**Hand-over after the visit to the hospital group**

They want a self-driving wheelchair. It meets a patient at the car, reads the insurance card and carries the patient between clinics, because porters are short and arrivals wait. They would take 60 chairs a year. Their own technicians look after them with hand tools.

**What it must do**
- Carry patients of up to 110 kg at 5 km/h on level floors, take ramps of up to 5 degrees, and stop within 1 m from full speed.
- Drive for 3 hours on a charge.
- Pass doorways of 800 mm clear width and turn round inside a circle of 1.3 m, for the lifts.
- Weigh no more than 70 kg, so that two people can lift it over a sill.
- Present its seat to an open car door, with that side clear, and stay upright while the patient sits on the seat's front edge.
- Help weak patients up: the seat's front edge must then be 600 mm or less above the floor.
- Read cards of 85.6 x 54 mm without contact, and let the patient steer by hand.
- Stop at once by hand or by foot. Staff must be able to push it when it is dead.

**What people will do to it**
- Lean on each armrest with 400 N and on the backrest with 400 N.
- Put their whole weight, 1,080 N, on the footplate through both feet.
- Pull at the top of the screen with 200 N.

It works indoors and under the entrance canopy. It is wiped with disinfectant every day, and drinks get spilled on it.

**Money and our side**

The selling price should stay under 30,000 euros. We are a small maker of medical machines. We have no moulding press, 60 chairs a year will not pay for steel moulds, and one fitter builds each chair.

## Design

Unless stated otherwise, sizes are in millimetres. "Ahead" means towards the footplate.

## What the chair has to carry

The rider weighs 1,080 N. I budget 52 kg for the chair but size the loads with 60, so 170 kg roll. On a 6 degree ramp, accelerating at 0.35 m/s², that needs 170 x (9.81 x 0.1045 + 0.35) = 234 N at the floor.

## Decisions

**1. Three wheels, two of them driven.** Three wheels always touch the floor without suspension; four would need a rocking axle. The price is a narrow stance ahead, which shapes decisions 5 and 6. The drive wheels stand 600 apart and the front wheel 372 ahead of them. Over the wheel covers the chair is 700 wide. Turning about the axle's middle, the footplate's rounded corner sweeps a radius of √(200² + 486²) + 50 = 576.

**2. The front wheel rolls sideways.** I estimate the common centre of gravity at 151 ahead of the axle, so the front wheel carries 1,665 x 151 / 372 = 676 N.
- A fixed plain wheel with friction 0.4 resists a turn on the spot with 100 N m. That costs each drive 21 N m, nearly all of its rated 22.
- A castor turns freely, but its contact point wanders by twice its trail, and the tipping line moves with it.
- An omni wheel keeps the contact point within 12 of the middle. At a resistance of about 0.11 it costs 6 N m a drive.

Each of its two tyres holds 11 polyurethane rollers on hardened 5 mm pins, and the rows are offset by half a pitch. A rider on the seat's edge puts about 1,300 N on this wheel. One roller's pin seats then see 1,300 / 36 mm² = 36 MPa with the load at its middle, against about 48 for the nylon. Near a roller's end one seat takes most of the load, up to 1,300 / 18 = 72 MPa, so cages and tyres are milled from 6061, which yields at about 275. This adds 200 g, and is to be tested. The 7075 arm stays under 90 MPa at its first screws.

**3. Geared wheel drives with the brake on the motor shaft.** A 2.4 N m motor and a 10:1 planetary gearbox give 22 N m a wheel; the ramp takes 234 x 0.127 / 2 = 15. The 2 N m spring brake sits on the gearbox's input side, so it acts as 20 N m. Two brakes give 315 N, or 1.85 m/s². From 1.66 m/s that is 0.74 m, and 0.9 with reaction time. Braking takes weight off the drive wheels, so this needs a friction of about 0.7; at 0.4 they slip, and it would take about 1.2 m. So the controller caps the speed at 5 km/h, and downhill at 0.8 m/s. A red handle through each deck frees its wheel for pushing and cuts the drives.

**4. A leaning column carries the seat.** A vertical lift would only change the height. A column that leans from its foot also moves the rider over the wheels. It drives at 38.5 degrees forward. The rider then sits about 198 ahead of the foot, which makes 214 N m, or about 240 with the seat and backrest.
- A 6 kN screw could move a rider on the seat's edge (about 455 N m) only on a 76 mm crank. Such a screw, some 245 between its eyes, has no place in the 206 mm drum.
- A size 40 strain wave reducer fits. 4.3 N m x 160 at 65% efficiency gives about 445 N m, and short peaks of 645 move a rider on the edge. The 5 N m brake holds 800, more than the reducer's own peak of 647.

**5. The chair turns to the car; the seat turns only 15 degrees.** With the column drawn back to 16.5 degrees and the seat swivelled by 45, a rider on the front edge sits 70 outside the line from drive wheel to front wheel. At 15 degrees it is 13, and the chair's own weight brings the common centre about 60 inside. So the wheels do most of the turning. A 6 N m worm motor and a 104:17 gear pair give about 35 N m at the turret. With a rider on the seat's edge, a floor 2 degrees out of level asks for 1,080 x 0.305 x 0.035 = 12. The worm locks itself.

**6. Seat and backrest have separate levers on one shaft.** Each is pushed by a self-locking 6 kN screw inside the column.
- Seat: in the driving pose the screw works on a 33 mm arm and gives 197 N m. A seated rider needs about 30. A rider on the edge makes 248 N m, or 7.5 kN, which the screw holds (10 kN static).
- Rear link: a 400 N push on the backrest makes 122 N m, against 198 at the least favourable angle.
- Backrest tilt: two loaded armrests make 257 N m. A 12 mm stop pin takes this as about 10 kN, or 45 MPa in double shear, so the tilt screw is spared. For getting up, though, the backrest stands 10 degrees off this pin, and the screw works on 21.6 mm. Pressed in the middle, the armrests then load it with 11.9 kN of its 15 static; at their front ends, 378 N m make 17.5: missed. The backrest must stay on its pin there, or the screw get a longer crank.

For getting up, the seat tips by 20 degrees at the driving lean.

**7. Armrests, footplate and screen.** Armrests and footplate fold by hand, because three more motors would eat into the price. A 400 N load bends the 24 x 13 strut to about 100 MPa. With 540 N on each pedal, each 8 mm hinge pin carries under 3 kN, or 30 MPa in double shear. The screen stands on a tongue of the right armrest's rail, which sees 137 MPa when the screen's top is pulled with 200 N. The same pull turns the armrest up with 200 x 0.44 = 88 N m, and nothing holds it down: it needs a latch.

**8. Two-channel stops.** Both foot pedals and a hand button break both sides of a self-holding relay's coil. The relay cuts the drives and the brakes' current. A sensor that falls silent also stops the chair.

**9. Power and cables.** I estimate 92 W for driving on the level, 24 for the released brakes and 35 for the electronics. The battery holds 25.2 V x 20 Ah = 504 Wh, which lasts about 3.3 hours. Cables rise through the swivel's bore inside a collar that keeps spills from running down it. They make a loose turn at the column's head and a rolling loop in each armrest pivot. Plugs in the column and under the arm pads let technicians take off the rear link, backrest, joystick and screen.

## Making 60 a year without steel moulds

- **Milled aluminium:** chassis, brackets, cheeks, footplate, seat frame and the front wheel's cages and tyres in 6061; front arm, turret plate, levers and struts in 7075. Steel would spend the mass budget.
- **Milled 42CrMo4:** the back blade, which carries the backrest's whole moment through a narrow slot.
- **Turned:** rims, drive housings, the turret's end caps and shafts.
- **Rotomoulded PA6:** the base shell, too large to print; its openings are routed.
- **Hot-bent ABS sheet:** decks, side panels, seat shell and back liner, so all have plain bends.
- **Printed:** nylon for drum and domes; PETG for arm pads, infill strips and small trim.
- **Foam with a sealed polyurethane skin:** seat and back pads, for wiping.
- **Polyurethane moulded over turned acetal cores:** the front rollers.
- **Bought:** motors, gearboxes, brakes, actuators, bearings, sensors, battery and drive tyres.

## Building and opening it

1. Press the pinion and its bearing into the bare chassis. Bolt on the wheel drives, then fit the electronics and the swivel motor from below.
2. Lower the shell over the chassis. Push in the front arm and footplate brackets and screw them from above.
3. Build link and column on the bench, close the turret housings round the column's foot, and set the turret on the chassis.
4. Join the plugs at the control board, close the belly with its battery, then fit decks, drum, domes and release handles.
5. Fit wheels, backrest, seat, armrests and footplate.
6. Join the remaining plugs, zero the encoders and test both stop channels.

For service, the domes pull off their magnets, as do the hub caps once the wheel covers are peeled off. The battery comes out with the belly plate.

## Check against the brief

The model that follows does not yet have the support wheels, the anti-tip wheels, the armrest's latch and the relief of the tilt screw called for here; all four hold up its release.

- **110 kg, 5 km/h, 5 degree ramps:** met by calculation; the drives reach 6 km/h on the level and take 6 degrees, and the controller caps the speed at 5 km/h. Downhill it keeps to 2.9 km/h.
- **Stop within 1 m:** met by calculation. From 6 km/h a slippery floor would take 1.2 m. The cap of 5 km/h gives 1.04 x (5/6)² + 0.16 x 5/6 = 0.86 m there, and 0.74 x (5/6)² + 0.16 x 5/6 = 0.65 m on a floor that grips; to be tested.
- **3 hours' driving:** 3.3 estimated with a new battery; to be tested. Three hours take 453 Wh, so it must be changed once a tenth of its capacity is gone, or be larger from the start.
- **800 mm doorway, 1.3 m circle:** met; 700 and 1.15 m.
- **70 kg:** not yet shown. The budget is 52 kg, but a tally of the pieces comes nearer 60, and the support wheels and anti-tip wheels add to it. To be weighed with them.
- **Seat at the car door, that side clear:** met; the armrest swings up.
- **Upright with the rider on the front edge:** about 60 mm in hand at the middle. On a front corner, with no foot down, the chair is at its tipping line: missed there. Two support wheels on the base, just clear of the floor under the footplate's front corners, must catch it; their clearance on ramps, the room for feet and the scanners' view past them have to be worked out.
- **Front edge for getting up:** met; 537.
- **Armrest, backrest, footplate and screen loads:** met by calculation, but for two misses: the tilt screw while the rider gets up (decision 6), and the armrest that a pull on the screen lifts (decision 7). To be proof-tested once both are mended.
- **Driving itself from car to clinic:** not shown; scanners, depth cameras and computer are in the model, but the navigation has to be written and tested.
- **Card and hand steering:** a contactless reader in the display and a joystick; reading to be tested.
- **Hand and foot stops, pushing when dead:** met.
- **Wiping and spills:** wiping is to be tested. Spills: missed, because the electronics bay is open round the turret. Control board and servo drives sit too close to the chassis's ribs for sealed housings. So they and the computer have coated circuits and gel-filled plugs; until spills and cooling are tested, this stays missed.
- **Price:** not costed. Parts without steel moulds, hand-folded fittings and catalogue drives serve it.
- **Hand tools, one fitter:** not shown. The screws take hand keys, but pinion, bearings and pins are pressed in. Which units technicians change whole, and how one fitter lifts the turret, must be settled.

Other weak spots:
- The footplate is no step. A rider over about 70 kg who stands on one pedal tips the empty chair. The support wheels must catch this too.
- Empty, the chair tips backwards on a slope of about 9 degrees, or 6 with armrests and footplate up. Two anti-tip wheels behind the drive axle must hold it; their reach, their clearance and the rear sensors' view have to be worked out.
- The four actuator bridges have no heat sink and suit short moves only. How long they may run has to be worked out, and the controller must hold them to it.

design.py (build123d, millimetres) builds the pieces and their assembly, and ends with product, the parts list, where each made piece names the folder of its shop programs. Its other words: bodies: what moves as one, the first standing still; joins: how the copies of a body hold; joints: a tree, each at 0 in the pose drawn; stops: copies that meet at the end of a range; loops: pins that close a linkage; couples: gears, screws, belts and cables; followers: pushed along until they touch; rolls: how it runs on the floor; springs: their two ends; cables: drawn only; order: each copy with the way it comes from, and how far; show: about six seconds of the product at work; along: threaded on before the wire is fixed; seat: steadied by a rider; carries: the load of its use; yearly: how many are made in a year; spec: the ratings, loads, sizes and flows of such a product; drives: what moves each axis; tools: tool points with their payload; unit: two parts of one bought reducer or screw; tolerances: datums, sizes and fits that matter, by piece. Part 1 of 5:

FILE: design.py
"""Autonomous hospital wheelchair. x is the rider's left, y the rear, z up; the origin lies on the floor under the drive axle."""
import math
from functools import cache

from build123d import *


# ---- Drive wheels; distances along the axle count from the chair's middle
TYRE_R, TYRE_IN, TYRE_OUT, TREAD_BLOCKS = 127, 264, 336, 30
RIM_R, RIM_WALL, RIM_WEB, RIM_OUT, RIM_LIP_R = 108, 4, 6, 333, 113
DISH_T, DISH_FLAT_R, DISH_RIM_R, HUB_CAP_R, SPOKES = 1.5, 62, 102, 72, 5
DRIVE_X, DRIVE_L, DRIVE_R, DRIVE_FLANGE_R, DRIVE_FLOOR = 196, 50, 59, 73, 10
DRIVE_BOLT_R, DRIVE_BOLT_ANGLES, DRIVE_DOWEL_ANGLES, DRIVE_LEAD_R = 65, (-10, 22, 158, 190), (6, 174), 43.4
WHEEL_MOTOR = dict(od=100, stack=15, length=27, gap_d=75, bore=62, rim=2.5)  # frameless motor 100 x 15
WHEEL_STACK_Z, WHEEL_RATIO = 20, 10
GEARBOX_L, GEARBOX_FLANGE, GEARBOX_BOLT_R, GEARBOX_OUT_R = 50, 8, 54.5, 25
BRAKE_R, BRAKE_L, BRAKE_BOLT_R, BRAKE_FLANGE, BRAKE_HUB_L = 38, 37, 33, 5, 14
RELEASE_R, RELEASE_L, RELEASE_T, RELEASE_TURN, RELEASE_LIFT = 17, 58, 5, 35, 2  # the wheel brakes' levers, and the lift of the cams that work their switches
HANDLE_D, HANDLE_L, HANDLE_BALL = 8, 63, 20  # the levers' handles stand up through the deck, between drum and shoulders
RELEASE_X = DRIVE_X - BRAKE_L - RELEASE_T / 2
RIM_HOLE_R, RIM_HOLE_D = 76, 36

# ---- Base
BASE_HALF, BASE_LOW, BASE_TOP, BASE_EDGE, SHELL_WALL = 175, 83, 306, 22, 4
BASE_SIDE, BASE_TAPER, BASE_TUCK, BASE_TUCK_Z, BASE_FRONT_R, BASE_REAR_R = 322, 4.3, 70, 150, 48, 140
ARCH_R, WELL_X, BELLY_Z, BELLY_HALF = 141, 258, 100, 160
DECK_Z, DECK_T, DECK_CORNER, DECK_SLOPE, DECK_R, DECK_HOLE_R = 209, 8, 169, 53, 45, 121
DECK_POSTS = [(x, y) for x in (138, -138) for y in (-52, 52)]
POST_SEAT_R, POST_SEAT_T, POST_SPIGOT_R = 12, 2, 4.5  # the flanged sleeves that the shell rests on
PANEL_T, PANEL_TUCK, COVER_T, COVER_X, COVER_CROWN = 2.5, 38, 3, 306, 350
LIGHT_HALF, LIGHT_Z, LIGHT_V, LIGHT_TIP_Z, LIGHT_W, LIGHT_T = 233, 178, 80, 118, 7, 6
CHASSIS_LOW, CHASSIS_TOP, CHASSIS_FRONT, CHASSIS_REAR, CHASSIS_WEB, CHASSIS_WALL = 108, 160, -135, 74, 6, 6
BAY_IN, BAY_OUT, BELLY_T = 44, 146, 2
BELLY_SCREWS = [(x, y) for x in (-170, 170) for y in (-66, 50)] + [(-32, -122), (32, -122)]
PAN_W, PAN_L, PAN_LOW, PAN_WALL = 150, 210, 77, 3
PAN_SCREWS = [(-16, -92), (16, -92), (-62, 56), (62, 56)]
PAN_SLIT, PAN_DRAINS = (7, 15), [(x, y) for x in (-30, 30) for y in (-50, 76)]
BATTERY, BATTERY_Y, BATTERY_LUG, BATTERY_STEP = (304, 70, 64), 112, 160, (22, 4)  # 28 cells of 21 x 70, seven abreast; the step clears the turret's screws
SERVO, SERVO_PITCH = (52, 70, 22), 62
SERVOS = [(72, -90, 0), (-100, -99, 90), (72, -12, 0)]  # left wheel, right wheel, column: x, y, turn
CONTACTOR_AT, CONTACTOR_PITCH, GYRO_AT, GYRO_PITCH = (95, 47), 52, (-114, 38), 34
BOARD, BOARD_AT, BOARD_T, BOARD_INSET, BOARD_POST = (96, 130), (-95, 0), 1.6, 5, 8
PLUGS = {name: (x, 48 - 16 * k) for x, column in ((-38, ("seat", "link", "back", "swivel", "joystick", "display", "computer")), (39, ("battery", "contactor", "servos", "seat switch", "light", "left pedal", "right pedal")))
         for k, name in enumerate(column)} | {name: (18 * k - 18, -58) for k, name in enumerate(("left brake", "column brake", "right brake"))}  # on the control board
SCANNERS, SCANNER_PITCH = [(0, 78, 0), (49, -76, 90), (-49, -76, -90)], 28  # x, y, turn: one looks back, and one ahead on each side of the front arm
COMPUTER_PITCH, CONTACT_X = 94, 55
MAIN_SWITCH_AT, MAIN_SWITCH_L = (105, 115), 24  # flat in the deck, behind the drum
REAR_SENSOR, REAR_SENSOR_AT, REAR_SENSOR_PITCH = (20, 32, 10), (181, 120), 22  # they watch the floor behind the drive wheels

# ---- Front arm and wheel
ARM_ROOT, ARM_ROOT_R, ARM_HALF, ARM_R, FORK_HALF, ARM_EDGE = (-177, 136), 30, 32, 17, 22.2, 3
ARM_TANG, ARM_TANG_END, ARM_TANG_HALF = 14, -64, 22
ARM_SCREWS = [(x, y) for x in (-11, 11) for y in (-124, -76)]
FRONT_Y, FRONT_R, FRONT_HALF, FRONT_BAND_R, FRONT_BAND, FRONT_SEAT_R, FRONT_SLOTS = -372, 61, 20, 58, 4, 38, 44
ROLLERS, ROLLER_R, ROLLER_L, ROLLER_PLAY, CAGE_R = 11, 7, 18, 0.4, 59.5  # an omni wheel: each tyre's tread is a row of rollers, on which it runs sideways in turns
ROLLER_CORE, CORE_COLLAR, ROLLER_PIN, ROLLER_BORE, ROLLER_SEAT = (8.2, 19), (9, 8), (5, 28), 5.1, (5.2, 28.4)  # diameters and lengths
CAGE_PEG_AT, CAGE_PEG = (0, 43), (4, 3.5)  # a quarter of a pitch from a roller, so that one row's rollers face the other's gaps
INLAY_R, INLAY_L, INLAY_T, INLAY_EDGE = 9, 84, 3, 2

# ---- Footplate
BRACKET_X, BRACKET_AT, BRACKET_HALF, BRACKET_R, BRACKET_TOP, BRACKET_CAP_R = 169, (-182, 156), 24, 27, 188, 21
BRACKET_SCREWS = [(x, y) for x in (-10, 10) for y in (-121, -92)]
HINGE_AT, HINGE_R, TONGUE_HALF, TONGUE_L, TONGUE_TOP = (-276, 183), 9, 10, 37, -7
PLATE_HALF, PLATE_FRONT, PLATE_REAR, PLATE_LOW, PLATE_TOP, PLATE_NOTCH = 250, -260, 4, 6, 24, -10  # from the hinge
PLATE_LOW_EDGE, PLATE_TOP_EDGE = 5, 2
PEDAL_X, PEDAL_W, PEDAL_FRONT, PEDAL_REAR, PEDAL_LOW, PEDAL_TOP, PEDAL_EDGE = 164, 150, -221, -14, 20, 34, 8
STUD, STUD_HIGH, STUD_PITCH, STUD_ROWS = (13, 5), 1.5, (24, 29), (5, 6)
PEDAL_PIN, HEEL_FLOOR, TOE_FLOOR, PEDAL_ROOF, PEDAL_TRAVEL = (-135, 25), 18, 10, 28, 3  # the spring carries a resting foot; 70 to 90 N on the foremost studs rock the pedal
PEDAL_BLOCK, PEDAL_SCREWS, HEEL_PADS = (27, 14, 30), [(-16, -8), (16, 8)], (-18, -66)
HINGE_SCREWS = [(x, y) for x in (-19, 19) for y in (-58, -26)]
SPRING_AT, SPRING_D, SPRING_WIRE, SPRING_FREE, SPRING_COILS, SWITCH_AT = (42, -201), 16, 1.6, 31, 4.5, (-32, -198)
DROP_AT, DROP_PITCH, TROUGH_DRAINS = (9, -196), 26, [(x, -208) for x in (-62, 62)]
CAMERA, CAMERA_AT, CAMERA_Z, CAMERA_PITCH, CAMERA_LEAD_Y = (14, 50, 10), (42, -120), 17, 42, -100  # in the plate's underside, they look ahead under its front edge

# ---- Turret
SLEW_Z, SLEW_W, SLEW_IN_R, SLEW_OUT_R, SLEW_IN_BOLT_R, SLEW_OUT_BOLT_R = 161, 15, 27.5, 60, 32.5, 52.5
MODULE, TURRET_TEETH, PINION_TEETH, BACKLASH, TURRET_LOW, TURRET_TOP = 2, 104, 17, 0.2, 174, 186
PINION_X = MODULE * (TURRET_TEETH + PINION_TEETH) / 2
WORM_SCREWS = [(PINION_X + x, y) for x in (-17, 17) for y in (-36, 19)]
PINION_BEARING, PINION_BOSS_R, PINION_BOSS_TOP, PINION_KEY = (20, 32, 7), 20, 172, (4, 12, 13, 29)
SWIVEL_MAX, SWIVEL_STOP_R, SWIVEL_STOP_D, TURRET_BORE, COLLAR_HIGH = 90, 90, 8, 46, 6
DRUM_Z, DRUM_R, DRUM_HALF, DRUM_EDGE, DRUM_WALL, DRUM_LOW, DRUM_SLOT = 262, 103, 126, 62, 3, 211, 61
DOME_R, DOME_TOP, DOME_HALF = 123, 277, 86
DRUM_SCREW = (58, 240)
LIP_HALF, LIP_TOP, LIP_FLANGE = 64, 303, (40, 9)  # the slot's ends come away with the domes; half width and depth of their flange
POD_IN, POD_R, POD_Z, POD_FOOT, GEAR_POD_OUT, MOTOR_POD_OUT = 52, 78, 268, 50, 87, 98
POD_SCREWS = [(x, y) for x in (62, 79) for y in (-38, 38)]
POD_DOWELS = [(70, y) for y in (-24, 24)]
RING_IN_R, RING_OUT_R, RING_W = 60, 68, 8  # thin-section bearings of the column's foot
WAVE_R, WAVE_W, WAVE_BOLT_R, WAVE_CUP_R, WAVE_CUP_L, WAVE_HUB_L, WAVE_OUT_R, WAVE_RATIO = 67.5, 17, 60, 50.4, 28.6, 24.4, 25, 160
SHIM_T, CLAMP_T, WAVE_BOSS = 0.1, 4, 8.5  # friction shims, clamp ring and the flexspline's boss
COLUMN_MOTOR = dict(od=115, stack=25, length=38, gap_d=87, bore=72, rim=2.8)  # frameless motor 115 x 25
COLUMN_STACK_X, MOTOR_CAP_BOLT_R, ENCODER_PITCH = 70.5, 65, 35
WAVE_SHIM, WAVE_WASHER = 1, 1.2  # between wave generator and bearing; behind the floating bearing

# ---- Column; its own frame has X to the rear, Y along it and Z to the left
FOOT_AT, LEAN, LEAN_MAX, COLUMN_L, COLUMN_R, COLUMN_HALF, COLUMN_EDGE, STRIP_HALF = (4, 272), 18.5, 45, 277, 67, 57, 15, 33
TRAVEL_LEAN, SWIVEL_LEAN = 20, -2  # how much further the column leans for driving and for getting up; for swivelling it is drawn back
TRANSFER_TURN, RISE_TILT = 15, 20  # the most that the seat swivels and tips in use
EDGE_T, EDGE_LEAD, LEVER_SLOT_END = 5, (180, 20), COLUMN_L - 88  # the sensing edge that the link closes on
REAR_STRIP_TOP, REAR_STRIP_WRAP, REAR_STRIP_T = 160, 62, 3
CHEEK_FLOOR, CHEEK_BOSS, CHEEK_FOOT, CHEEK_FOOT_R, CHEEK_WALL, TRIM_T, HUB_WEB = 44, 36, 50, 85, 6, 2, 4
SPACERS, SPACER_R, ANCHOR, ACTUATOR_Z = [(44, 88), (44, 150)], 7, (-30, 52), 24
HEAD_SHAFT_R, LEVER_R, LEVER_IN, LEVER_OUT, LEVER_HUB_R, BAND_HALF, BAND_STEP = 12.5, 61, 1.5, 12, 19, 22.5, (3, 1.5)
CRANK, SEAT_CRANK, LINK_CRANK = 47, 65, 76  # radius, and angles ahead of the column's line
CRANK_BOSS_R, CRANK_WEB, CRANK_BOSS = 11, 15.5, 17.5
POST_BLEND, POST_WEB, LOOM_R, LOOM_EXIT = 15, 5, 31, 12  # the loom's turn round the head, and the angle at which it leaves
PLUG, COLUMN_PLUGS = (7, 30), [(x, 184) for x in (38, 46, 54)]
POST_HALF, POST_HEAD, POST_SCREWS = 18, (-166, -86, 633, 644), [(x, y) for x in (-10, 10) for y in (-158, -94)]
WAVE_X = CHEEK_FOOT + HUB_WEB + WAVE_CUP_L

# ---- Rear link and backrest
LINK_AT, LINK_LEAN, LINK_L, LINK_R, LINK_IN, LINK_HALF, LINK_EDGE = (25, 543), 42, 161, 35, 14, 27, 6
LINK_DOWELS, LINK_SCREW, LINK_ANCHOR, LINK_STOP = [(-18, -20), (18, -20)], (0, -21), (11, 0), (-24, 144)
BACK_CRANK, BACK_CRANK_ANGLE, BLADE_HALF, BLADE_R, STOP_R = 26, 50, 8, 10, 6
BLADE_HUMP, BLADE_CRANK_HALF, TILT_PIN = (2, 4), 5, 8
BACK_AT, RECLINE, BACK_LOW, BACK_TOP, BACK_HALF, BACK_TAPER, BACK_R = (70, 702), 7, -113, 286, 215, 2.2, 45
BACK_T, CORE_T, LINER_T, NOTCH_HALF, NOTCH_TOP = 5, 5, 6, 122, -33
WING_TIP, WING_TOP_ANGLE, WING_PIVOT = (113, -139), 50, (82, -105)  # ahead of the rear face, and up it
BAR_HALF, BAR_R, BAR_T, BAR_FLOOR, BAR_SLOT_R, BAR_EDGE, BLOCK_EDGE, BLOCK_PLAY = 141, 25, 9, 3, 13.5, 3, 4, 0.1
BLOCK = (46, 2 * BAR_SLOT_R - BLOCK_PLAY, 11)  # the blade's block fills the bar's slot, and keys the backrest against a load on one arm
BAR_SCREWS = [(x, y) for x in (-112, -36, 36, 112) for y in (-18.5, 18.5)]
BLOCK_SCREWS, BLOCK_LEAD = [(x, y) for x in (-16, 16) for y in (-7, 7)], (10.5, 0)
BRACE_HALF, BRACE_R, BRACE_PEAK, BAR_SINK = 150, 28, (30, 85), 1  # the plate inside the back that spreads the blade's moment
BACK_PAD = (152, -12, 260, 14)  # half width, bottom, top, thickness

# ---- Seat
SEAT_Z, SEAT_T, SEAT_FRONT, SEAT_REAR, SEAT_FLAT, BEAD_ANGLE, BEAD_RISE = 645, 8, -317, 40, 170, 35, 11.5
SKIRT_END, SKIRT_TIP, SEAT_PAD_T, SEAT_PAD_HALF = -50, (70, -62), 17, 168
FRAME_HALF, FRAME_FRONT, FRAME_REAR, FRAME_T, FRAME_SINK = 125, -255, 20, 5, 1
FRAME_SCREWS = [(x, y) for x in (-110, 110) for y in (-238, -118, 4)]
MAT, MAT_Y, MAT_LEAD = (260, 300, 0.6), -140, (0, -61)  # the seat switch lies under all of the pad but its rim

# ---- Armrests; their own frames have X to the rear, Y up, and Z along the pivot from the wing's face
BOSS_R, STRUT_IN, STRUT_W, STRUT_T, STRUT_EDGE, STRUT_ANGLE, ARM_LIFT, ARM_CAP_R = 24.5, 15, 24, 13, 2, 46.6, 100, 20.5
ARM_CABLE_D, LOOP_DEEP = 2.7, 20  # the arms' cables, and the pocket in which they roll
BOSS_BOLT_R, BOSS_LEAD_ANGLE, BOSS_BOLT_ANGLES = 17.5, 130, (60, 120, 240, 300)
PAD_FRONT, PAD_REAR, PAD_LOW, PAD_TOP, PAD_W, PAD_MID, NOSE_T = -316, -13, 152.5, 179, 62, 34, 10
RAIL_LOW, RAIL_T, RAIL_W, RAIL_FRONT, RAIL_REAR, RAIL_SCREWS, PAD_SCREWS = 162, 8, 46, -258, -28, (-207, -172), (-246, -45)
BUTTON_X, BUTTON_D, BUTTON_WALL, RADAR, ARM_PLUG_AT = -274, 16, 4, (18, 10, 4), (-239, 16)
STICK_X, STICK_R, SCREEN_TILT, SCREEN, SCREEN_AT = -293, 8, 35, (86, 98, 8), (16, 75, -16)
STALK_L, STALK_R, STALK_HALF, STALK_EDGE, STALK_RIB, STALK_PLATE, STALK_PLATE_T = 92, 7.5, 8, 2, 24, (-14, 30, 13), 2
STALK_FOOT, STALK_SCREWS, STALK_GROOVE, TONGUE_IN = (-11, 12), [(-5, 2), (6, 2)], 3.5, 20  # the stalk stands on a tongue of the rail
KNUCKLE_Y, KNUCKLE_L, KNUCKLE_T, KNUCKLE_EDGE, HUMP = 98, 38, 17, 1.5, 8
CASE_SCREWS, CASE_SEAT = [(0, 3), (0, 12)], 4  # from the knuckle's middle

DOWEL_SLOT = 6.02, 7  # width and length: a housing takes one dowel in a reamed hole, the other in a slot that points at it
PIN_POSITION, LEVER_PIN_HOLE = 0.025, 8.03  # the zone of the rear link's pin holes; the lever's are reamed oversize and slide over their pins
BEARING_PRESS, DOWEL_PRESS, SHAFT_PRESS = 0.01, 0.02, 0.055  # on the diameter: a ball bearing's seat, a hole for an m6 dowel, a rotor's carrier
BEARING_SLIP, LEAD_IN = 0.02, 0.5  # an outer ring that slides in, on the diameter; the chamfer at the mouth of a fit
PLAY, BOND = 0.3, 0.2  # a side, round printed and laser-cut pieces: loose, and in a glued seat
SEAT_R, SLIP_R = (24 - BEARING_PRESS) / 2, (24 + BEARING_SLIP) / 2  # for the 6901 bearings
PITCH = {2.5: 0.45, 3: 0.5, 4: 0.7, 5: 0.8, 6: 1, 8: 1.25, 10: 1.5, 16: 1}  # ISO metric coarse; M16 fine
CLEAR = {3: 3.4, 4: 4.5, 5: 5.5, 6: 6.6, 8: 9}  # ISO 273 medium
CUT = Mode.SUBTRACT


# ---- Sketch and feature helpers
def sin(a):
    return math.sin(math.radians(a))


def cos(a):
    return math.cos(math.radians(a))


def tan(a):
    return math.tan(math.radians(a))


def polar(r, a, about=(0, 0)):
    return (about[0] + r * cos(a), about[1] + r * sin(a))


def ring_of(r, count, start=0):
    return [polar(r, start + 360 * k / count) for k in range(count)]


def outline(*corners):
    """A face through corners (x, y) or (x, y, radius)."""
    points, arcs = [Vector(c[0], c[1]) for c in corners], []
    for k, (c, p) in enumerate(zip(corners, points)):
        a, b = (points[k - 1] - p).normalized(), (points[(k + 1) % len(points)] - p).normalized()
        r, half = (c[2] if len(c) > 2 else 0), a.get_angle(b) / 2
        arcs.append((p + a * (r / tan(half)), p + (a + b).normalized() * (r / sin(half) - r), p + b * (r / tan(half))) if r else (p, None, p))
    edges = []
    for (start, mid, end), following in zip(arcs, arcs[1:] + arcs[:1]):
        edges += [Edge.make_three_point_arc(start, mid, end)] if mid is not None else []
        edges += [Edge.make_line(end, following[0])] if (following[0] - end).length > 1e-6 else []
    return upward(Face(Wire(edges)))


def upward(face):
    return face if face.normal_at().Z > 0 else -face


def oblong(x0, x1, y0, y1, r=0):
    return outline((x0, y0, r), (x1, y0, r), (x1, y1, r), (x0, y1, r))


def disc(r, at=(0, 0)):
    return Face(Wire.make_circle(r, Plane((at[0], at[1], 0))))


def hull(*circles):
    """The face inside a belt round circles (x, y, r), taken anticlockwise."""
    pairs = list(zip(circles, circles[1:] + circles[:1]))
    ways = [math.degrees(math.atan2(b[1] - a[1], b[0] - a[0]) - math.acos((a[2] - b[2]) / math.dist(a[:2], b[:2]))) for a, b in pairs]
    edges = []
    for (a, b), before, way in zip(pairs, ways[-1:] + ways, ways):
        edges += [Edge.make_three_point_arc(*(polar(a[2], before + f * ((way - before) % 360), a) for f in (0, 0.5, 1))), Edge.make_line(polar(a[2], way, a), polar(b[2], way, b))]
    return upward(Face(Wire(edges)))


def stadium(a, b, r):
    return hull((*a, r), (*b, r))


def dowel_slot(at):
    """The slot for the second of two dowels that stand side by side along X."""
    width, length = DOWEL_SLOT
    return stadium(*[(at[0] + s * (length - width) / 2, at[1]) for s in SIDES], width / 2)


def arc_slot(r, start, end, half):
    at = lambda radius, a: polar(radius, a)
    mid = (start + end) / 2
    return upward(Face(Wire([Edge.make_three_point_arc(at(r + half, start), at(r + half, mid), at(r + half, end)),
                             Edge.make_three_point_arc(at(r + half, end), polar(half, end + 90, at(r, end)), at(r - half, end)),
                             Edge.make_three_point_arc(at(r - half, end), at(r - half, mid), at(r - half, start)),
                             Edge.make_three_point_arc(at(r - half, start), polar(half, start - 90, at(r, start)), at(r + half, start))])))


def blended(shape, r):
    """The same outline with its hollow corners rounded."""
    face = shape.faces()[0]
    hollow = [v for v in face.outer_wire().vertices() if sum(face.is_inside(polar(0.3, a + 7, (v.X, v.Y))) for a in range(0, 360, 15)) > 13]
    return upward(face.fillet_2d(r, hollow)) if hollow else face


def prism(sketch, a, b, plane=Plane.XY):
    """The sketch, laid on plane, drawn out from a to b along the plane's normal."""
    solids = [Solid.extrude(f.moved(plane.offset(a).location), plane.z_dir * (b - a)) for f in sketch.faces()]
    return solids[0] if len(solids) == 1 else Compound(solids)


def pad(sketch, a, b, plane=Plane.XY, mode=Mode.ADD):
    extrude([f.moved(plane.offset(a).location) for f in sketch.faces()], amount=b - a, dir=plane.z_dir, mode=mode)


def pocket(sketch, a, b, plane=Plane.XY):
    pad(sketch, a, b, plane, CUT)


def turned(*corners, mode=Mode.ADD):
    """Revolves corners (radius, z) about Z; a third number chamfers that corner, a negative one rounds it."""
    out = []
    for k, c in enumerate(corners):
        if len(c) > 2 and c[2] > 0:
            out += [tuple(Vector(c[:2]) + (Vector(n[:2]) - Vector(c[:2])).normalized() * c[2])[:2] for n in (corners[k - 1], corners[(k + 1) % len(corners)])]
        else:
            out.append((c[0], c[1], -c[2]) if len(c) > 2 else c)
    revolve(outline(*out).moved(Plane.XZ.location), axis=Axis.Z, mode=mode)


def holes(points, d, a, b, plane=Plane.XY):
    """Holes of diameter d from a to b along the plane's normal."""
    extrude([disc(d / 2, p).moved(plane.offset(a).location) for p in points], amount=b - a, dir=plane.z_dir, mode=CUT)


def tapped(points, m, a, b, plane=Plane.XY):
    """Blind threads from a to b, with the tapping drill's run-on."""
    holes(points, m, a, b, plane)
    holes(points, round(m - PITCH[m] + 0.001, 1), b, b + math.copysign(2 * PITCH[m], b - a), plane)


def countersunk(points, m, a, b, plane=Plane.XY, sink=0):
    """Clearance holes from a to b, countersunk at a for ISO 10642 heads that lie sink under the face."""
    holes(points, CLEAR[m], a, b, plane)
    way, r = math.copysign(1, b - a), 1.12 * m + 0.1 + sink
    add([Solid.make_cone(r, 1, r - 1, Plane(plane.from_local_coords((*p, a)), z_dir=plane.z_dir * way)) for p in points], mode=CUT)


def lead_in(points, d, mouth, way, plane=Plane.XY):
    """Chamfers the mouths of holes of diameter d that run from there along way times the plane's normal."""
    add([Solid.make_cone(d / 2 + LEAD_IN, d / 2 - LEAD_IN, 2 * LEAD_IN, Plane(plane.from_local_coords((*p, mouth)), z_dir=plane.z_dir * way)) for p in points], mode=CUT)


FRONT = Plane((0, 0, 0), x_dir=(1, 0, 0), z_dir=(0, -1, 0))  # sketches in x and z; the normal points ahead
SIDE = Plane.YZ  # sketches in y and z; the normal points left
PLAN = Plane((0, 0, 0), x_dir=(1, 0, 0), z_dir=(0, 1, 0))  # for pieces drawn from the side: sketches in X and -Z; the normal points up


def folded(flat, t, *runs):
    """A sheet of thickness t on z = 0 to t, bent from its blank. A run lists the bends of one side from the middle outward,
    each as (a point where it begins, the direction across it, angle upward, inner radius)."""
    solids, middle = [], flat
    for run in runs:
        middle &= beyond(*run[0][:2], -1000, 0)
        place = Location()
        for bend, following in zip(run, [*run[1:], None]):
            start, way, angle, r = bend
            across, length = Pos(*start) * Rot(0, 0, way), allowance(angle, r, t)
            centre = t + r if angle > 0 else -r
            swing = lambda s: Pos(0, 0, centre) * Rot(0, -angle * s / length, 0) * Pos(-s, 0, -centre)
            for zone in (flat & beyond(start, way, 0, length)).moved(across.inverse()).faces():
                stations = sorted({round(v.X, 3) for v in zone.vertices()} - {0, round(length, 3)} | {0, length})
                for a, b in zip(stations, stations[1:]):
                    for strip in (zone & oblong(a, b, -1000, 1000)).faces():
                        ends = [sorted(v.Y for v in strip.vertices() if abs(v.X - s) < 2e-3) for s in (a, b)]
                        count = max(3, round(abs(angle) * (b - a) / length / 8) + 1)
                        sections = []
                        for f in (k / (count - 1) for k in range(count)):
                            s, low, high = a + (b - a) * f, ends[0][0] + (ends[1][0] - ends[0][0]) * f, ends[0][-1] + (ends[1][-1] - ends[0][-1]) * f
                            sections.append(Wire.make_polygon([(s, low, 0), (s, high, 0), (s, high, t), (s, low, t)]).moved(place * across * swing(s)))
                        solids.append(Solid.make_loft(sections))
            place = place * across * swing(length) * across.inverse()
            flange = flat & beyond(start, way, length, 1000)
            flange = flange & beyond(*following[:2], -1000, 0) if following else flange
            solids += [s.moved(place) for s in prism(flange, 0, t).solids()]
    return prism(middle, 0, t).fuse(*solids, tol=0.005)


def allowance(angle, r, t):
    return math.radians(abs(angle)) * (r + t / 2)


def beyond(start, way, a, b):
    return oblong(a, b, -1000, 1000).moved(Pos(*start) * Rot(0, 0, way))


def gear(teeth):
    """Involute spur teeth of 20 degrees, the first on +X."""
    pitch = MODULE * teeth / 2
    base, root, tip = pitch * cos(20), pitch - 1.25 * MODULE, pitch + MODULE
    involute = lambda r: math.degrees(math.tan(a := math.acos(min(base / r, 1))) - a)
    half = lambda r: 90 / teeth - math.degrees(BACKLASH / 4 / pitch) + involute(pitch) - involute(r)
    radii, edges = (max(base, root), pitch, tip), []
    for a in (360 * k / teeth for k in range(teeth)):
        for s in (-1, 1):
            edges.append(Edge.make_three_point_arc(*(polar(r, a + s * half(r)) for r in radii)))
            edges += [Edge.make_line(polar(root, a + s * half(root)), polar(base, a + s * half(root)))] if base > root else []
        edges.append(Edge.make_three_point_arc(polar(tip, a - half(tip)), polar(tip, a), polar(tip, a + half(tip))))
        edges.append(Edge.make_line(polar(root, a + half(root)), polar(root, a + 360 / teeth - half(root))))
    return upward(Face(Wire(edges)))


# ---- Frames of the links
def side(x, y, z, s=1):
    """A frame with Y up and Z along s * x."""
    return Plane((x, y, z), x_dir=(0, s, 0), z_dir=(s, 0, 0)).location


def spot(frame, *point):
    """A frame's point in the frame that holds it."""
    return tuple(round(v, 4) for v in (frame * Pos(*point)).position)


def seen(frame, world):
    """A point of the product in a frame's X and Y."""
    return spot(frame.inverse(), *world)[:2]


FLIP = Rot(0, 180, 0)
SIDES = (1, -1)
WHEEL = {s: side(0, 0, TYRE_R, s) for s in SIDES}
FOOT = {s: side(0, *FOOT_AT, s) for s in SIDES}
COLUMN = FOOT[1] * Rot(0, 0, LEAN)
HEAD_AT = spot(COLUMN, 0, COLUMN_L, 0)
HEAD = side(*HEAD_AT)
LINK = side(0, *LINK_AT) * Rot(0, 0, -LINK_LEAN)
BACK_PIVOT = spot(LINK, 0, LINK_L, 0)
BACK = Plane((0, *BACK_AT), x_dir=(1, 0, 0), z_dir=(0, -cos(RECLINE), sin(RECLINE))).location  # Y up the back, Z ahead
BLADE = side(*BACK_PIVOT) * Rot(0, 0, -RECLINE)
PLATE = Pos(0, *HINGE_AT)
FRONT_AT = (0, FRONT_Y, FRONT_R)
SEAT_PIN, LINK_PIN = (spot(COLUMN, *polar(CRANK, 90 + a, (0, COLUMN_L)), 0) for a in (SEAT_CRANK, LINK_CRANK))
BACK_PIN = spot(LINK, *polar(BACK_CRANK, 90 - BACK_CRANK_ANGLE, (0, LINK_L)), 0)


def wing(s):
    """The frame of an armrest: on the wing's outer face, X to the rear and Z to the left."""
    at = spot(BACK, s * (BACK_HALF - (WING_PIVOT[1] - BACK_LOW) * tan(BACK_TAPER)), WING_PIVOT[1], WING_PIVOT[0])
    normal = Vector(spot(BACK, cos(BACK_TAPER), s * sin(BACK_TAPER), 0)) - BACK.position
    return Plane(at, x_dir=Vector(0, 1, 0) - normal * normal.Y, z_dir=normal).location


ARM = {s: wing(s) for s in SIDES}
OUTWARD = {1: Location(), -1: Rot(180, 0, 0)}
BOSS = {s: ARM[s] * Rot(0, 0, BOSS_LEAD_ANGLE) * OUTWARD[s] for s in SIDES}  # Z outward, the cable's hole on +X
STALK = ARM[-1] * Pos(STICK_X, PAD_TOP, -PAD_MID) * Rot(0, 0, SCREEN_TILT)


# ---- Base: shell and trim
def base_profile():
    """The base seen from the side, less its rounded edge."""
    y, top = BASE_HALF - BASE_EDGE, BASE_TOP - BASE_EDGE
    return outline((-y, BASE_LOW + BASE_EDGE), (y, BASE_LOW + BASE_EDGE), (y, top, BASE_REAR_R - BASE_EDGE), (-y, top, BASE_FRONT_R - BASE_EDGE))


def flank(out, s=1):
    """What lies inside one flank, grown by out: it narrows to the rear and tucks under."""
    x, r = BASE_SIDE + out, BASE_TUCK + out
    section = outline((-450, BASE_TUCK_Z - r), (x, BASE_TUCK_Z - r, r), (x, 400), (-450, 400))
    solid = prism(section, -300, 300, FRONT).moved(Rot(0, 0, BASE_TAPER))
    return solid if s > 0 else solid.mirror(Plane.YZ)


def saddle(under):
    """The saddle's section, that far under the deck's face."""
    x, z = DECK_CORNER + under * tan(DECK_SLOPE / 2), DECK_Z - under
    far = x + 150 / tan(DECK_SLOPE)
    return outline((-far, z + 150), (-x, z, DECK_R + under), (x, z, DECK_R + under), (far, z + 150))


@cache
def base_body(wall):
    """The base's outside, or with a wall its room."""
    core = prism(base_profile(), -400, 400, SIDE) & flank(-BASE_EDGE) & flank(-BASE_EDGE, -1)
    step = BELLY_HALF + wall * tan(15)
    with BuildPart() as body:
        add(offset_solid(core, BASE_EDGE - wall))
        pocket(saddle(DECK_T + wall), -200, 200, FRONT)
        pocket(outline((-step - 87, BELLY_Z + wall - 50), (-step, BELLY_Z + wall, 20 + wall), (step, BELLY_Z + wall, 20 + wall), (step + 87, BELLY_Z + wall - 50)), -200, 200, FRONT)
        well = prism(stadium((0, -200), (0, TYRE_R), ARCH_R + wall), WELL_X - wall, 400, SIDE)
        well = well.fillet(6 + wall, well.faces().sort_by(Axis.X)[0].edges())
        add([well, well.mirror(Plane.YZ)], mode=CUT)
        fillet([e for e in creases(body.part) if wall or (e @ 0.5).Z < DECK_Z - 2 * DECK_T or abs((e @ 0.5).X) > WELL_X], 6 - wall)  # the deck covers the saddle's edge
    return body.part


def creases(part):
    """The edges at which two faces meet at an angle."""
    normals = {}
    for face in part.faces():
        for edge in face.edges():
            normals.setdefault(edge, []).append(face.normal_at(edge @ 0.5))
    return [edge for edge, (first, *others) in normals.items() if others and first.get_angle(others[0]) > 5]


def offset_solid(solid, amount):
    with BuildPart() as grown:
        add(solid)
        offset(amount=amount, kind=Kind.ARC)
    return grown.part


def light_outline(half):
    """The rear light's line with its V, half wide to each side."""
    bend = math.degrees(math.atan2(LIGHT_Z - LIGHT_TIP_Z, LIGHT_V))
    knee, tip, end, r = half * tan(bend / 2), half / cos(bend), LIGHT_HALF + half, 10
    upper = [(-end, LIGHT_Z + half, half - 0.05), (-LIGHT_V + knee, LIGHT_Z + half, r + half), (0, LIGHT_TIP_Z + tip, r - half), (LIGHT_V - knee, LIGHT_Z + half, r + half), (end, LIGHT_Z + half, half - 0.05)]
    lower = [(end, LIGHT_Z - half, half - 0.05), (LIGHT_V + knee, LIGHT_Z - half, r - half), (0, LIGHT_TIP_Z - tip, r + half), (-LIGHT_V - knee, LIGHT_Z - half, r - half), (-end, LIGHT_Z - half, half - 0.05)]
    return outline(*upper, *lower)


def shell_openings():
    """What is trimmed from the shell: from above, from below, from the front and from the rear."""
    half = [(196, -146, 9), (196, -70, 9), (126, -70, 9), (126, 146, 9)]
    top = outline(*half, *[(-x, y, r) for x, y, r in half[::-1]])
    half = [(205, -150, 12), (205, -77, 12), (WELL_X + 14, -77, 12), (WELL_X + 14, 77, 12), (205, 77, 12), (205, 150, 12)]
    bottom = outline(*half, *[(-x, y, r) for x, y, r in half[::-1]])
    front = [oblong(-ARM_HALF - 1, ARM_HALF + 1, ARM_ROOT[1] - ARM_ROOT_R - 1, ARM_ROOT[1] + ARM_ROOT_R + 1, 3.2)]
    front += [oblong(s * BRACKET_X - BRACKET_HALF - 4, s * BRACKET_X + BRACKET_HALF + 4, BRACKET_AT[1] - 41, BRACKET_TOP + 1, 4) for s in SIDES]
    return top, bottom, front, light_outline(LIGHT_W / 2)


MOTOR_NOTCH_Z = TYRE_R + DRIVE_FLANGE_R + 2


def handle_slot(inner, outer, z, r=0):
    """Where a brake's handle swings through a wall whose top is at z."""
    half = HANDLE_D / 2 + 1.5
    return oblong(inner, outer, -(z - TYRE_R) * tan(RELEASE_TURN) - half / cos(RELEASE_TURN), half, r)


SHELL_SLOTS = [handle_slot(s * (RELEASE_X - 5.3), s * (RELEASE_X + 5.3), DECK_Z - DECK_T + 2, 3.5) for s in SIDES]  # too narrow for a finger


def make_base_shell():
    top, bottom, front, rear = shell_openings()
    with BuildPart() as shell:
        add(base_body(0))
        add(base_body(SHELL_WALL), mode=CUT)
        pocket(top, DECK_Z - 16, BASE_TOP)  # service opening under the deck
        holes(DECK_POSTS, 2 * POST_SPIGOT_R + 1, DECK_Z - 16, DECK_Z)
        for slot in SHELL_SLOTS:
            pocket(slot, DECK_Z - 16, DECK_Z)
        pocket(bottom, 0, BELLY_Z + 8)  # the shell drops over the chassis
        for s in SIDES:
            pocket(oblong(s * (WELL_X - 30), s * (WELL_X + 14), -77, 77, 12), 0, MOTOR_NOTCH_Z)
        for window in front:
            pocket(window, BASE_HALF - 12, 200, FRONT)
        pocket(rear, -200, 12 - BASE_HALF, FRONT)
    return shell.part


def make_post_sleeve():
    with BuildPart() as sleeve:
        turned((CLEAR[5] / 2, 0), (POST_SEAT_R, 0), (POST_SEAT_R, POST_SEAT_T, 0.5), (POST_SPIGOT_R, POST_SEAT_T), (POST_SPIGOT_R, POST_SEAT_T + SHELL_WALL, 0.5), (CLEAR[5] / 2, POST_SEAT_T + SHELL_WALL))
    return sleeve.part


def deck_blank(switch):
    """A deck's blank as for the left side, face up, and its bend."""
    start, length = DECK_CORNER - DECK_R * tan(DECK_SLOPE / 2), allowance(DECK_SLOPE, DECK_R, DECK_T)
    knee_z = DECK_Z + DECK_R * (1 - cos(DECK_SLOPE))
    along = lambda z: start + length + (z - 2 - knee_z) / sin(DECK_SLOPE) + 2.5
    rounded = lambda r, s, low: [(along(z), s * (BASE_HALF - r + r * cos(a))) for a in (low + (90 - low) * k / 8 for k in range(9)) for z in [BASE_TOP - r + r * sin(a)]]
    rear = rounded(BASE_REAR_R, 1, math.degrees(math.asin((knee_z - BASE_TOP + BASE_REAR_R) / BASE_REAR_R)) + 1)
    front = rounded(BASE_FRONT_R, -1, 0)
    near = [rear[0], (start + length / 2, BASE_HALF - 8), (start, BASE_HALF - 5), (0.25, BASE_HALF - 5), (0.25, -BASE_HALF), front[0]]
    edges = [Edge.make_spline(front), Edge.make_line(front[-1], rear[-1]), Edge.make_spline(rear[::-1]), *(Edge.make_line(a, b) for a, b in zip(near, near[1:]))]
    cuts = [handle_slot(start + 4, start + 17, DECK_Z + 2), *discs(BUTTON_D / 2 + BOND, [MAIN_SWITCH_AT] * switch)]
    return upward(Face(Wire(edges))).cut(disc(DECK_HOLE_R), *cuts), [((start, 0), 0, DECK_SLOPE, DECK_R)]


def deck(switch):
    blank, bends = deck_blank(switch)
    with BuildPart() as sheet:
        add(folded(blank, DECK_T, bends))
        countersunk(DECK_POSTS[:2], 5, DECK_T, -1)
    return sheet.part


def make_left_deck():
    return deck(True)


def mirrored(part, plane):
    with BuildPart() as other:
        add(part)
        mirror(about=plane, mode=Mode.REPLACE)
    return other.part


def make_right_deck():
    return mirrored(deck(False), Plane.YZ)


def panel_blank(s=1):
    """A side panel's blank, face up, and the bend that tucks its legs under."""
    y, top, r, low = BASE_HALF - BASE_EDGE, BASE_TOP - BASE_EDGE, ARCH_R + 0.8, BASE_TUCK_Z - allowance(PANEL_TUCK, BASE_TUCK, PANEL_T) - 2
    chord = math.sqrt(r ** 2 - (BASE_TUCK_Z - TYRE_R) ** 2)
    legs = [(chord, BASE_TUCK_Z), (r + 0.8, BASE_TUCK_Z - 12), (r + 0.8, 0)]
    arch = (disc(r, (0, TYRE_R)) & oblong(-200, 200, BASE_TUCK_Z, 400)) + outline(*legs, *[(-u, v) for u, v in legs[::-1]])
    blank = outline((-s * y, low), (s * y, low), (s * y, top, BASE_REAR_R - BASE_EDGE), (-s * y, top, BASE_FRONT_R - BASE_EDGE)) - arch
    return blank, [((0, BASE_TUCK_Z), -90, -PANEL_TUCK, BASE_TUCK)]


def side_panel(s):
    blank, bends = panel_blank(s)
    with BuildPart() as panel:
        add(folded(blank, PANEL_T, bends))
    return panel.part


def make_left_side_panel():
    return side_panel(1)


def make_right_side_panel():
    return side_panel(-1)


def cover_section(less):
    """The wheel cover's dome, from its rim on z = 0."""
    high, r = COVER_CROWN - COVER_X - less, ARCH_R - 0.1 - less
    return [(0, 0), (r, 0), (r - (high - 6) * tan(3), high - 6, -(28 - less)), (0, high)]

def make_wheel_cover():
    with BuildPart() as cover:
        turned(*cover_section(0))
        turned(*cover_section(COVER_T), mode=CUT)
        split(bisect_by=Plane.XZ.offset(-2), keep=Keep.BOTTOM)
    return cover.part


def make_light_strip():
    with BuildPart() as strip:
        pad(light_outline(LIGHT_W / 2 - BOND), 0, LIGHT_T)
    return strip.part


def make_belly_pan():
    high = CHASSIS_LOW - BELLY_T - PAN_LOW
    with BuildPart() as pan:
        pad(oblong(-PAN_W / 2, PAN_W / 2, -PAN_L / 2, PAN_L / 2, 20), 0, high)
        chamfer(pan.faces().sort_by(Axis.Z)[0].edges(), 2.5)
        pocket(oblong(PAN_WALL - PAN_W / 2, PAN_W / 2 - PAN_WALL, PAN_WALL - PAN_L / 2, PAN_L / 2 - PAN_WALL, 20 - PAN_WALL), PAN_WALL, high)
        for p in PAN_SCREWS:
            pad(disc(7.5, p), PAN_WALL, high)
        holes(PAN_SCREWS, CLEAR[4], 0, high)
        holes(PAN_SCREWS, 8, 0, high - 6)
        pocket(oblong(-52, 52, PAN_L / 2 - 10, PAN_L), *PAN_SLIT)  # the scanners' slits; the front ones run round the corners
        for s in SIDES:
            pocket(oblong(s * 30, s * PAN_W, -PAN_L, SCANNERS[1][1] + 6), *PAN_SLIT)
        holes(PAN_DRAINS, 6, 0, PAN_WALL)
        holes([(s * CONTACT_X, 40) for s in SIDES], CLEAR[5], 0, PAN_WALL)
    return pan.part


# ---- Wheel trim
def make_tyre():
    half, crown = (TYRE_OUT - TYRE_IN) / 2, TYRE_R
    with BuildPart() as tyre:
        turned((RIM_R, 3 - half), (RIM_LIP_R + 0.2, 3 - half), (RIM_LIP_R + 0.2, 0.5 - half), (crown - 2.5, 4 - half, -12), (crown, -5), (crown, -3.5), (crown - 2, -3), (crown - 2, -1.5), (crown, -1),
               (crown, 1), (crown - 2, 1.5), (crown - 2, 3), (crown, 3.5), (crown, 5), (crown - 2.5, half - 4, -12), (RIM_LIP_R + 0.2, half - 0.5), (RIM_LIP_R + 0.2, half - 5), (RIM_R, half - 5))
        groove = prism(outline((-7, 8), (-4, 8), (5, 17), (0, 27), (-3, 27), (1.5, 17.5)), crown - 3.5, crown + 1, SIDE)
        add([g.rotate(Axis.Z, 360 * (k + shift) / TREAD_BLOCKS) for g, shift in ((groove, 0), (groove.mirror(Plane.XY), 0.5)) for k in range(TREAD_BLOCKS)], mode=CUT)
    return tyre.part


DISH_X = DRIVE_X + DRIVE_L + GEARBOX_L + RIM_WEB  # the dish lies on the rim's web
DISH_DEEP = RIM_OUT - DISH_X


def dish_face(r):
    """Height of the dish's bright face over the rim's web."""
    return DISH_T + DISH_DEEP * (r - DISH_FLAT_R) / (DISH_RIM_R - DISH_FLAT_R)


def make_wheel_dish():
    shift = DISH_T * math.tan(math.atan2(DISH_DEEP, DISH_RIM_R - DISH_FLAT_R) / 2)
    with BuildPart() as dish:
        turned((12.5, 0), (DISH_FLAT_R + shift, 0, -3 - DISH_T), (DISH_RIM_R + shift, DISH_DEEP, -3), (RIM_R - 1, DISH_DEEP), (RIM_R - 1, DISH_DEEP + DISH_T),
               (DISH_RIM_R, DISH_DEEP + DISH_T, -3 - DISH_T), (DISH_FLAT_R, DISH_T, -3), (12.5, DISH_T))
        holes(ring_of(GEARBOX_OUT_R, 8), CLEAR[6], -1, 3)
    return dish.part


def make_trim_ring():
    with BuildPart() as ring:
        turned((RIM_R + BOND, 0), (RIM_LIP_R, 0), (RIM_LIP_R, 5, -2), (RIM_R - 0.8, 5, -1), (RIM_R - 0.8, 2.6), (RIM_R + BOND, 1.5))
    return ring.part


HUB_CAP_TOP, HUB_MAGNETS, HUB_MAGNET_Z = 15, ring_of(GEARBOX_OUT_R, 4), DISH_T + 6  # the magnets sit on the heads of four wheel screws


def make_hub_cap():
    with BuildPart() as cap:
        turned((36, DISH_T), (DISH_FLAT_R - 3, DISH_T), (DISH_FLAT_R - 3, DISH_T + 1), (DISH_FLAT_R, DISH_T + 1), (HUB_CAP_R, dish_face(HUB_CAP_R) + 0.4), (HUB_CAP_R, HUB_CAP_TOP - 2), (58, HUB_CAP_TOP - 2), (56, HUB_CAP_TOP - 5), (47, HUB_CAP_TOP - 5),
               (45, HUB_CAP_TOP - 1), (39, HUB_CAP_TOP - 1), (39, HUB_CAP_TOP - 2), (38, HUB_CAP_TOP - 2), (38, HUB_CAP_TOP - 1), (0, HUB_CAP_TOP - 1), (0, DISH_T + 7), (36, DISH_T + 7))
        pad(oblong(-53, 53, -18, 18, 7), HUB_CAP_TOP - 5.5, HUB_CAP_TOP + 7)  # the grip across the hub
        pocket(oblong(-48, 48, -13, 13, 4), HUB_CAP_TOP - 1, HUB_CAP_TOP + 7)
        pad(oblong(-38, 38, -12, 12, 8), HUB_CAP_TOP - 1, HUB_CAP_TOP + 3)
        holes(HUB_MAGNETS, 10 + PLAY, HUB_MAGNET_Z, HUB_MAGNET_Z + 3)
    return cap.part


def make_spoke():
    start, end = HUB_CAP_R + 0.3, DISH_RIM_R - 3
    with BuildPart() as spoke:
        turned((start + 1, dish_face(start + 1) + PLAY), (end, dish_face(end) + PLAY, -0.5), (end - 1.8, dish_face(end) + 2.7, -0.8), (start + 2, HUB_CAP_TOP + 1.5), (59, HUB_CAP_TOP + 1), (59, HUB_CAP_TOP - 2), (start, HUB_CAP_TOP - 2), (start, dish_face(start + 1) + PLAY))
        pad(oblong(0, 120, -2.5, 2.5), 0, 50, mode=Mode.INTERSECT)
    return spoke.part


def make_inner_disc():
    with BuildPart() as plate:
        with BuildSketch():
            Circle(RIM_R - RIM_WALL - BOND)
            Circle(DRIVE_FLANGE_R, mode=CUT)
        extrude(amount=2)
    return plate.part


def make_motor_can():
    r = DRIVE_FLANGE_R
    with BuildPart() as can:
        turned((DRIVE_R + BOND, 0), (r - 10, 0), (r, 12, -10), (r, 22), (r - 0.8, 23), (r, 24), (r, 39), (r - 3, 42), (r - 3, 59), (r - 5.4, 59), (r - 5.4, 41), (r - 2.4, 38), (r - 2.4, 15), (DRIVE_R + 3, 4), (DRIVE_R + BOND, 4))
        holes(DRIVE_BOLTS, 6.6, 0, 60)  # a key reaches the drive's screws
    return can.part


# ---- Turret covers
def dome_window(less):
    top, half = DOME_TOP - less, DOME_HALF - less
    return Face(Wire([Edge.make_bezier((half, DRUM_LOW - 1), (0, 2 * top - DRUM_LOW + 1), (-half, DRUM_LOW - 1)), Edge.make_line((-half, DRUM_LOW - 1), (half, DRUM_LOW - 1))]))


def drum_slot():
    """The slot's front end lies along the column's face when it leans furthest."""
    return prism(oblong(-DRUM_SLOT, DRUM_SLOT, -COLUMN_R - 0.8, 40, 19), 0, 200).moved(Pos(0, *FOOT_AT) * Rot(LEAN_MAX, 0, 0))


def drum_band(outer, inner):
    """A ring about the drum's axis, between two depths under its skin."""
    return disc(DRUM_R - outer, (0, DRUM_Z)) - disc(DRUM_R - inner, (0, DRUM_Z))


def ball(r):
    return Solid.make_sphere(r).rotate(Axis.Z, 90).moved(Pos(0, 0, DECK_Z))


def make_drum_half():
    axis, slot = side(0, 0, DRUM_Z), drum_slot()
    drum = lambda wall, x: Solid.revolve(outline((0, x), (DRUM_R - wall, x), (DRUM_R - wall, DRUM_HALF - wall, DRUM_EDGE - wall), (0, DRUM_HALF - wall)).moved(Plane.XZ.location), 360, Axis.Z).rotate(Axis.Z, -90).moved(axis)
    with BuildPart() as half:
        add(drum(0, 0.2))
        add(drum(DRUM_WALL, -1), mode=CUT)
        pad(drum_band(1, 16) & oblong(-200, 200, DOME_TOP, 400), DRUM_SLOT, DRUM_SLOT + DRUM_WALL, SIDE)  # the slot's wall
        for s in SIDES:  # tabs for the screws behind the domes
            add(prism(oblong(POD_IN, DRUM_HALF, DRUM_SCREW[1] - 7, DRUM_SCREW[1] + 7), s * POD_R, s * (POD_R + 4), FRONT) & drum(1, 0))
        holes([DRUM_SCREW], CLEAR[4], -POD_R - 5, POD_R + 5, FRONT)
        add([slot, slot.mirror(Plane.XZ), prism(oblong(-DRUM_SLOT, DRUM_SLOT, -60, 60), DRUM_Z + 50, 400)], mode=CUT)
        for s in SIDES:
            add(prism(dome_window(0), s * 40, s * 150, FRONT) - prism(oblong(0, 100, DRUM_SCREW[1] - 8, DRUM_SCREW[1] + 8), 0, s * (POD_R + 5), FRONT), mode=CUT)
        pocket(drum_band(-1, DRUM_WALL + PLAY) & oblong(-200, 200, DRUM_LOW, LIP_TOP + PLAY), 0, LIP_HALF + PLAY, SIDE)  # the lips' places
        split(bisect_by=Plane.XY.offset(DRUM_LOW))
    return half.part


def make_slot_lip():
    """The end of the drum's slot. Only the dome's two magnets hold it, so a finger between it and the column pushes it off with about 20 N."""
    (half, deep), ahead = LIP_FLANGE, oblong(-200, 0, DRUM_LOW, LIP_TOP)
    with BuildPart() as lip:
        pad(drum_band(0, DRUM_WALL) & ahead, -LIP_HALF, LIP_HALF, SIDE)
        pad(drum_band(1, deep) & ahead, -half, half, SIDE)
        pocket(dome_window(2 * PLAY - BOND), 40, 150, FRONT)
        add(prism((dome_window(-1) - dome_window(deep)) & oblong(1 - half, half - 1, DRUM_LOW, LIP_TOP), DRUM_R - deep + 1, DOME_R, FRONT) & ball(DOME_R - DRUM_WALL - BOND))
        add(drum_slot(), mode=CUT)
    return lip.part


MAGNET_Y = POD_R + 8  # the magnets sit on the heads of the drum's screws


def make_dome():
    posts = [(s * DRUM_SCREW[0], DRUM_SCREW[1]) for s in SIDES]
    with BuildPart() as dome:
        add(ball(DOME_R))
        add(ball(DOME_R - DRUM_WALL), mode=CUT)
        for p in posts:
            add(prism(stadium(p, (p[0] * 0.85, p[1] - 5), 5), MAGNET_Y, DOME_R, FRONT) & ball(DOME_R - 1))
        pad(dome_window(2 * PLAY), 0, 150, FRONT, Mode.INTERSECT)
        split(bisect_by=Plane.XY.offset(DRUM_LOW))
        holes(posts, 6 + PLAY, MAGNET_Y, MAGNET_Y + 3, FRONT)
    return dome.part


# ---- Column and link: cheeks, panels and strips
def both(points):
    return [(s * x, y) for x, y in points for s in SIDES]


def column_outline(r):
    return stadium((0, 0), (0, COLUMN_L), r)


def make_column_cheek():
    face = COLUMN_HALF - TRIM_T
    with BuildPart() as cheek:
        pad(column_outline(COLUMN_R), STRIP_HALF, COLUMN_HALF)
        fillet(cheek.faces().sort_by(Axis.Z)[-1].edges(), COLUMN_EDGE)
        pocket(column_outline(COLUMN_R - COLUMN_EDGE - 0.5), face, COLUMN_HALF)
        pocket(disc(CHEEK_FOOT_R), CHEEK_FOOT, COLUMN_HALF)
        pocket(column_outline(COLUMN_R - CHEEK_WALL), STRIP_HALF, CHEEK_FLOOR)
        pad(disc(BRAKE_R), CHEEK_BOSS, CHEEK_FLOOR)
        pocket(oblong(-31, 31, 97, COLUMN_L - 32, 20), STRIP_HALF, COLUMN_HALF)
        holes([(0, 0)], 32, 0, COLUMN_HALF)
        holes(ring_of(WAVE_OUT_R, 8, 22.5), 6, 0, COLUMN_HALF)
        holes(ring_of(BRAKE_BOLT_R, 3, 90), 4, 0, COLUMN_HALF)
        holes(both([ANCHOR]), 12, 0, COLUMN_HALF)
        holes(both(SPACERS), CLEAR[8], 0, COLUMN_HALF)
        holes(both(SPACERS), 14.5, face - 4.6, face)
        holes([(0, COLUMN_L)], 2 * HEAD_SHAFT_R, CHEEK_FLOOR, CHEEK_FLOOR + 4)
        holes([(0, COLUMN_L)], CLEAR[6], 0, COLUMN_HALF)
        holes([(0, COLUMN_L)], 11, face - 3.5, face)
        lead_in(both([ANCHOR]), 12, CHEEK_FLOOR, 1)
        lead_in([(0, COLUMN_L)], 2 * HEAD_SHAFT_R, CHEEK_FLOOR, 1)
        lead_in([(0, 0)], 32, CHEEK_FOOT, -1)
    return cheek.part


def make_column_panel():
    with BuildPart() as panel:
        pad(column_outline(COLUMN_R - COLUMN_EDGE - 0.9) - disc(CHEEK_FOOT_R + 0.5), 0, TRIM_T)
    return panel.part


LINK_END = Vector(seen(COLUMN * Pos(0, COLUMN_L), (0, *LINK_AT))).rotate(Axis.Z, LEAN - LEAN_MAX)  # from the head, with the link right down


def scoop(more):
    """The room that the link's lower end sweeps behind the column's head."""
    angle = math.degrees(math.atan2(LINK_END.Y, LINK_END.X))
    return arc_slot(LINK_END.length, angle, angle + LEAN_MAX - LEAN + 20, LINK_R + more).moved(Pos(0, COLUMN_L))


def edge_bed(more):
    """The scoop's lower end, deepened for the sensing edge."""
    return disc(LINK_R + 1.5 + EDGE_T + more, (LINK_END.X, COLUMN_L + LINK_END.Y)) & oblong(0, 80, 0, LEVER_SLOT_END + more)


def column_strip(slot, leads=()):
    """The left half of the column's infill, slotted for a lever that is so thick, with holes for these leads."""
    r, low, band = COLUMN_R - 0.5, 18, COLUMN_L - 42
    with BuildPart() as strip:
        pad(column_outline(r) & oblong(-80, 80, low, 400), 0.1, STRIP_HALF)
        for more, floor in ((0, LEVER_R + 1), (BAND_STEP[0], r - BAND_STEP[1])):  # the sunk band over the head, and the step round it
            half = BAND_HALF + more
            add(prism(column_outline(r + 1) - column_outline(floor), -1, STRIP_HALF) & prism(oblong(-half, half, band - more, 420, half - 0.5), -80, 80, Plane((0, 0, 0), x_dir=(0, 0, 1), z_dir=(-1, 0, 0))), mode=CUT)
        pocket(scoop(1.5), 0, LINK_HALF + 1.5)
        pocket(edge_bed(0), 0, LINK_HALF + 1.5)
        pocket((oblong(3.5 - r, r - 3.5, 0, band - 6) + column_outline(LEVER_R - 2.5)) - scoop(4.5) - edge_bed(3), 0, STRIP_HALF)
        for lead in leads:
            holes([lead], 3, 0, r - 3.5, SIDE)
        pocket(disc(r + 2, (0, COLUMN_L)) & oblong(-80, 80, COLUMN_L - 26, 400), 0, slot + 1)
        pocket(oblong(0, 80, LEVER_SLOT_END, COLUMN_L), 0, LEVER_OUT + 1)
        pocket(oblong(0, 80, 0, REAR_STRIP_TOP + 0.2), 0, STRIP_HALF)
    with BuildPart() as lengthwise:  # along the printer's bed
        add(strip.part, rotation=(0, 0, -90))
    return lengthwise.part


def make_left_strip():
    return column_strip(CRANK_WEB)


def make_right_strip():
    return mirrored(column_strip(LEVER_OUT, [EDGE_LEAD]), Plane.XY)


def rear_strip_blank():  # the strips' lower ends at the rear are pieces of their own, to fit the printer
    r = COLUMN_R - 0.5 - REAR_STRIP_T
    return oblong(-REAR_STRIP_TOP, allowance(REAR_STRIP_WRAP, r, REAR_STRIP_T) + 0.5, 0, STRIP_HALF - 0.1), [((0, 0), 0, REAR_STRIP_WRAP, r)]


def make_rear_strip():
    blank, bends = rear_strip_blank()
    with BuildPart() as strip:
        add(folded(blank, REAR_STRIP_T, bends))
    return strip.part


def link_outline(r):
    return stadium((0, 0), (0, LINK_L), r)


def make_link_cheek():
    face = LINK_HALF - TRIM_T
    with BuildPart() as cheek:
        pad(link_outline(LINK_R), LINK_IN, LINK_HALF)
        fillet(cheek.faces().sort_by(Axis.Z)[-1].edges(), LINK_EDGE)
        pocket(link_outline(LINK_R - LINK_EDGE - 0.5), face, LINK_HALF)
        pocket(oblong(-28, 28, 12, LINK_L - 28, 10), LINK_IN, face - 3)
        holes(LINK_DOWELS + both([LINK_ANCHOR]), 8, LINK_IN, LINK_IN + 7)
        holes(both([LINK_STOP]), 2 * STOP_R, LINK_IN, LINK_IN + 7)
        holes([(0, LINK_L)], 12, LINK_IN, LINK_IN + 4)
        holes([LINK_SCREW, (0, LINK_L)], CLEAR[6], LINK_IN, face)
        holes([LINK_SCREW, (0, LINK_L)], 11, face - 3.5, face)
        lead_in(LINK_DOWELS + both([LINK_ANCHOR]), 8, LINK_IN, 1)
        lead_in(both([LINK_STOP]) + [(0, LINK_L)], 12, LINK_IN, 1)
    return cheek.part


def make_link_panel():
    with BuildPart() as panel:
        pad(link_outline(LINK_R - LINK_EDGE - 0.9), 0, TRIM_T)
    return panel.part
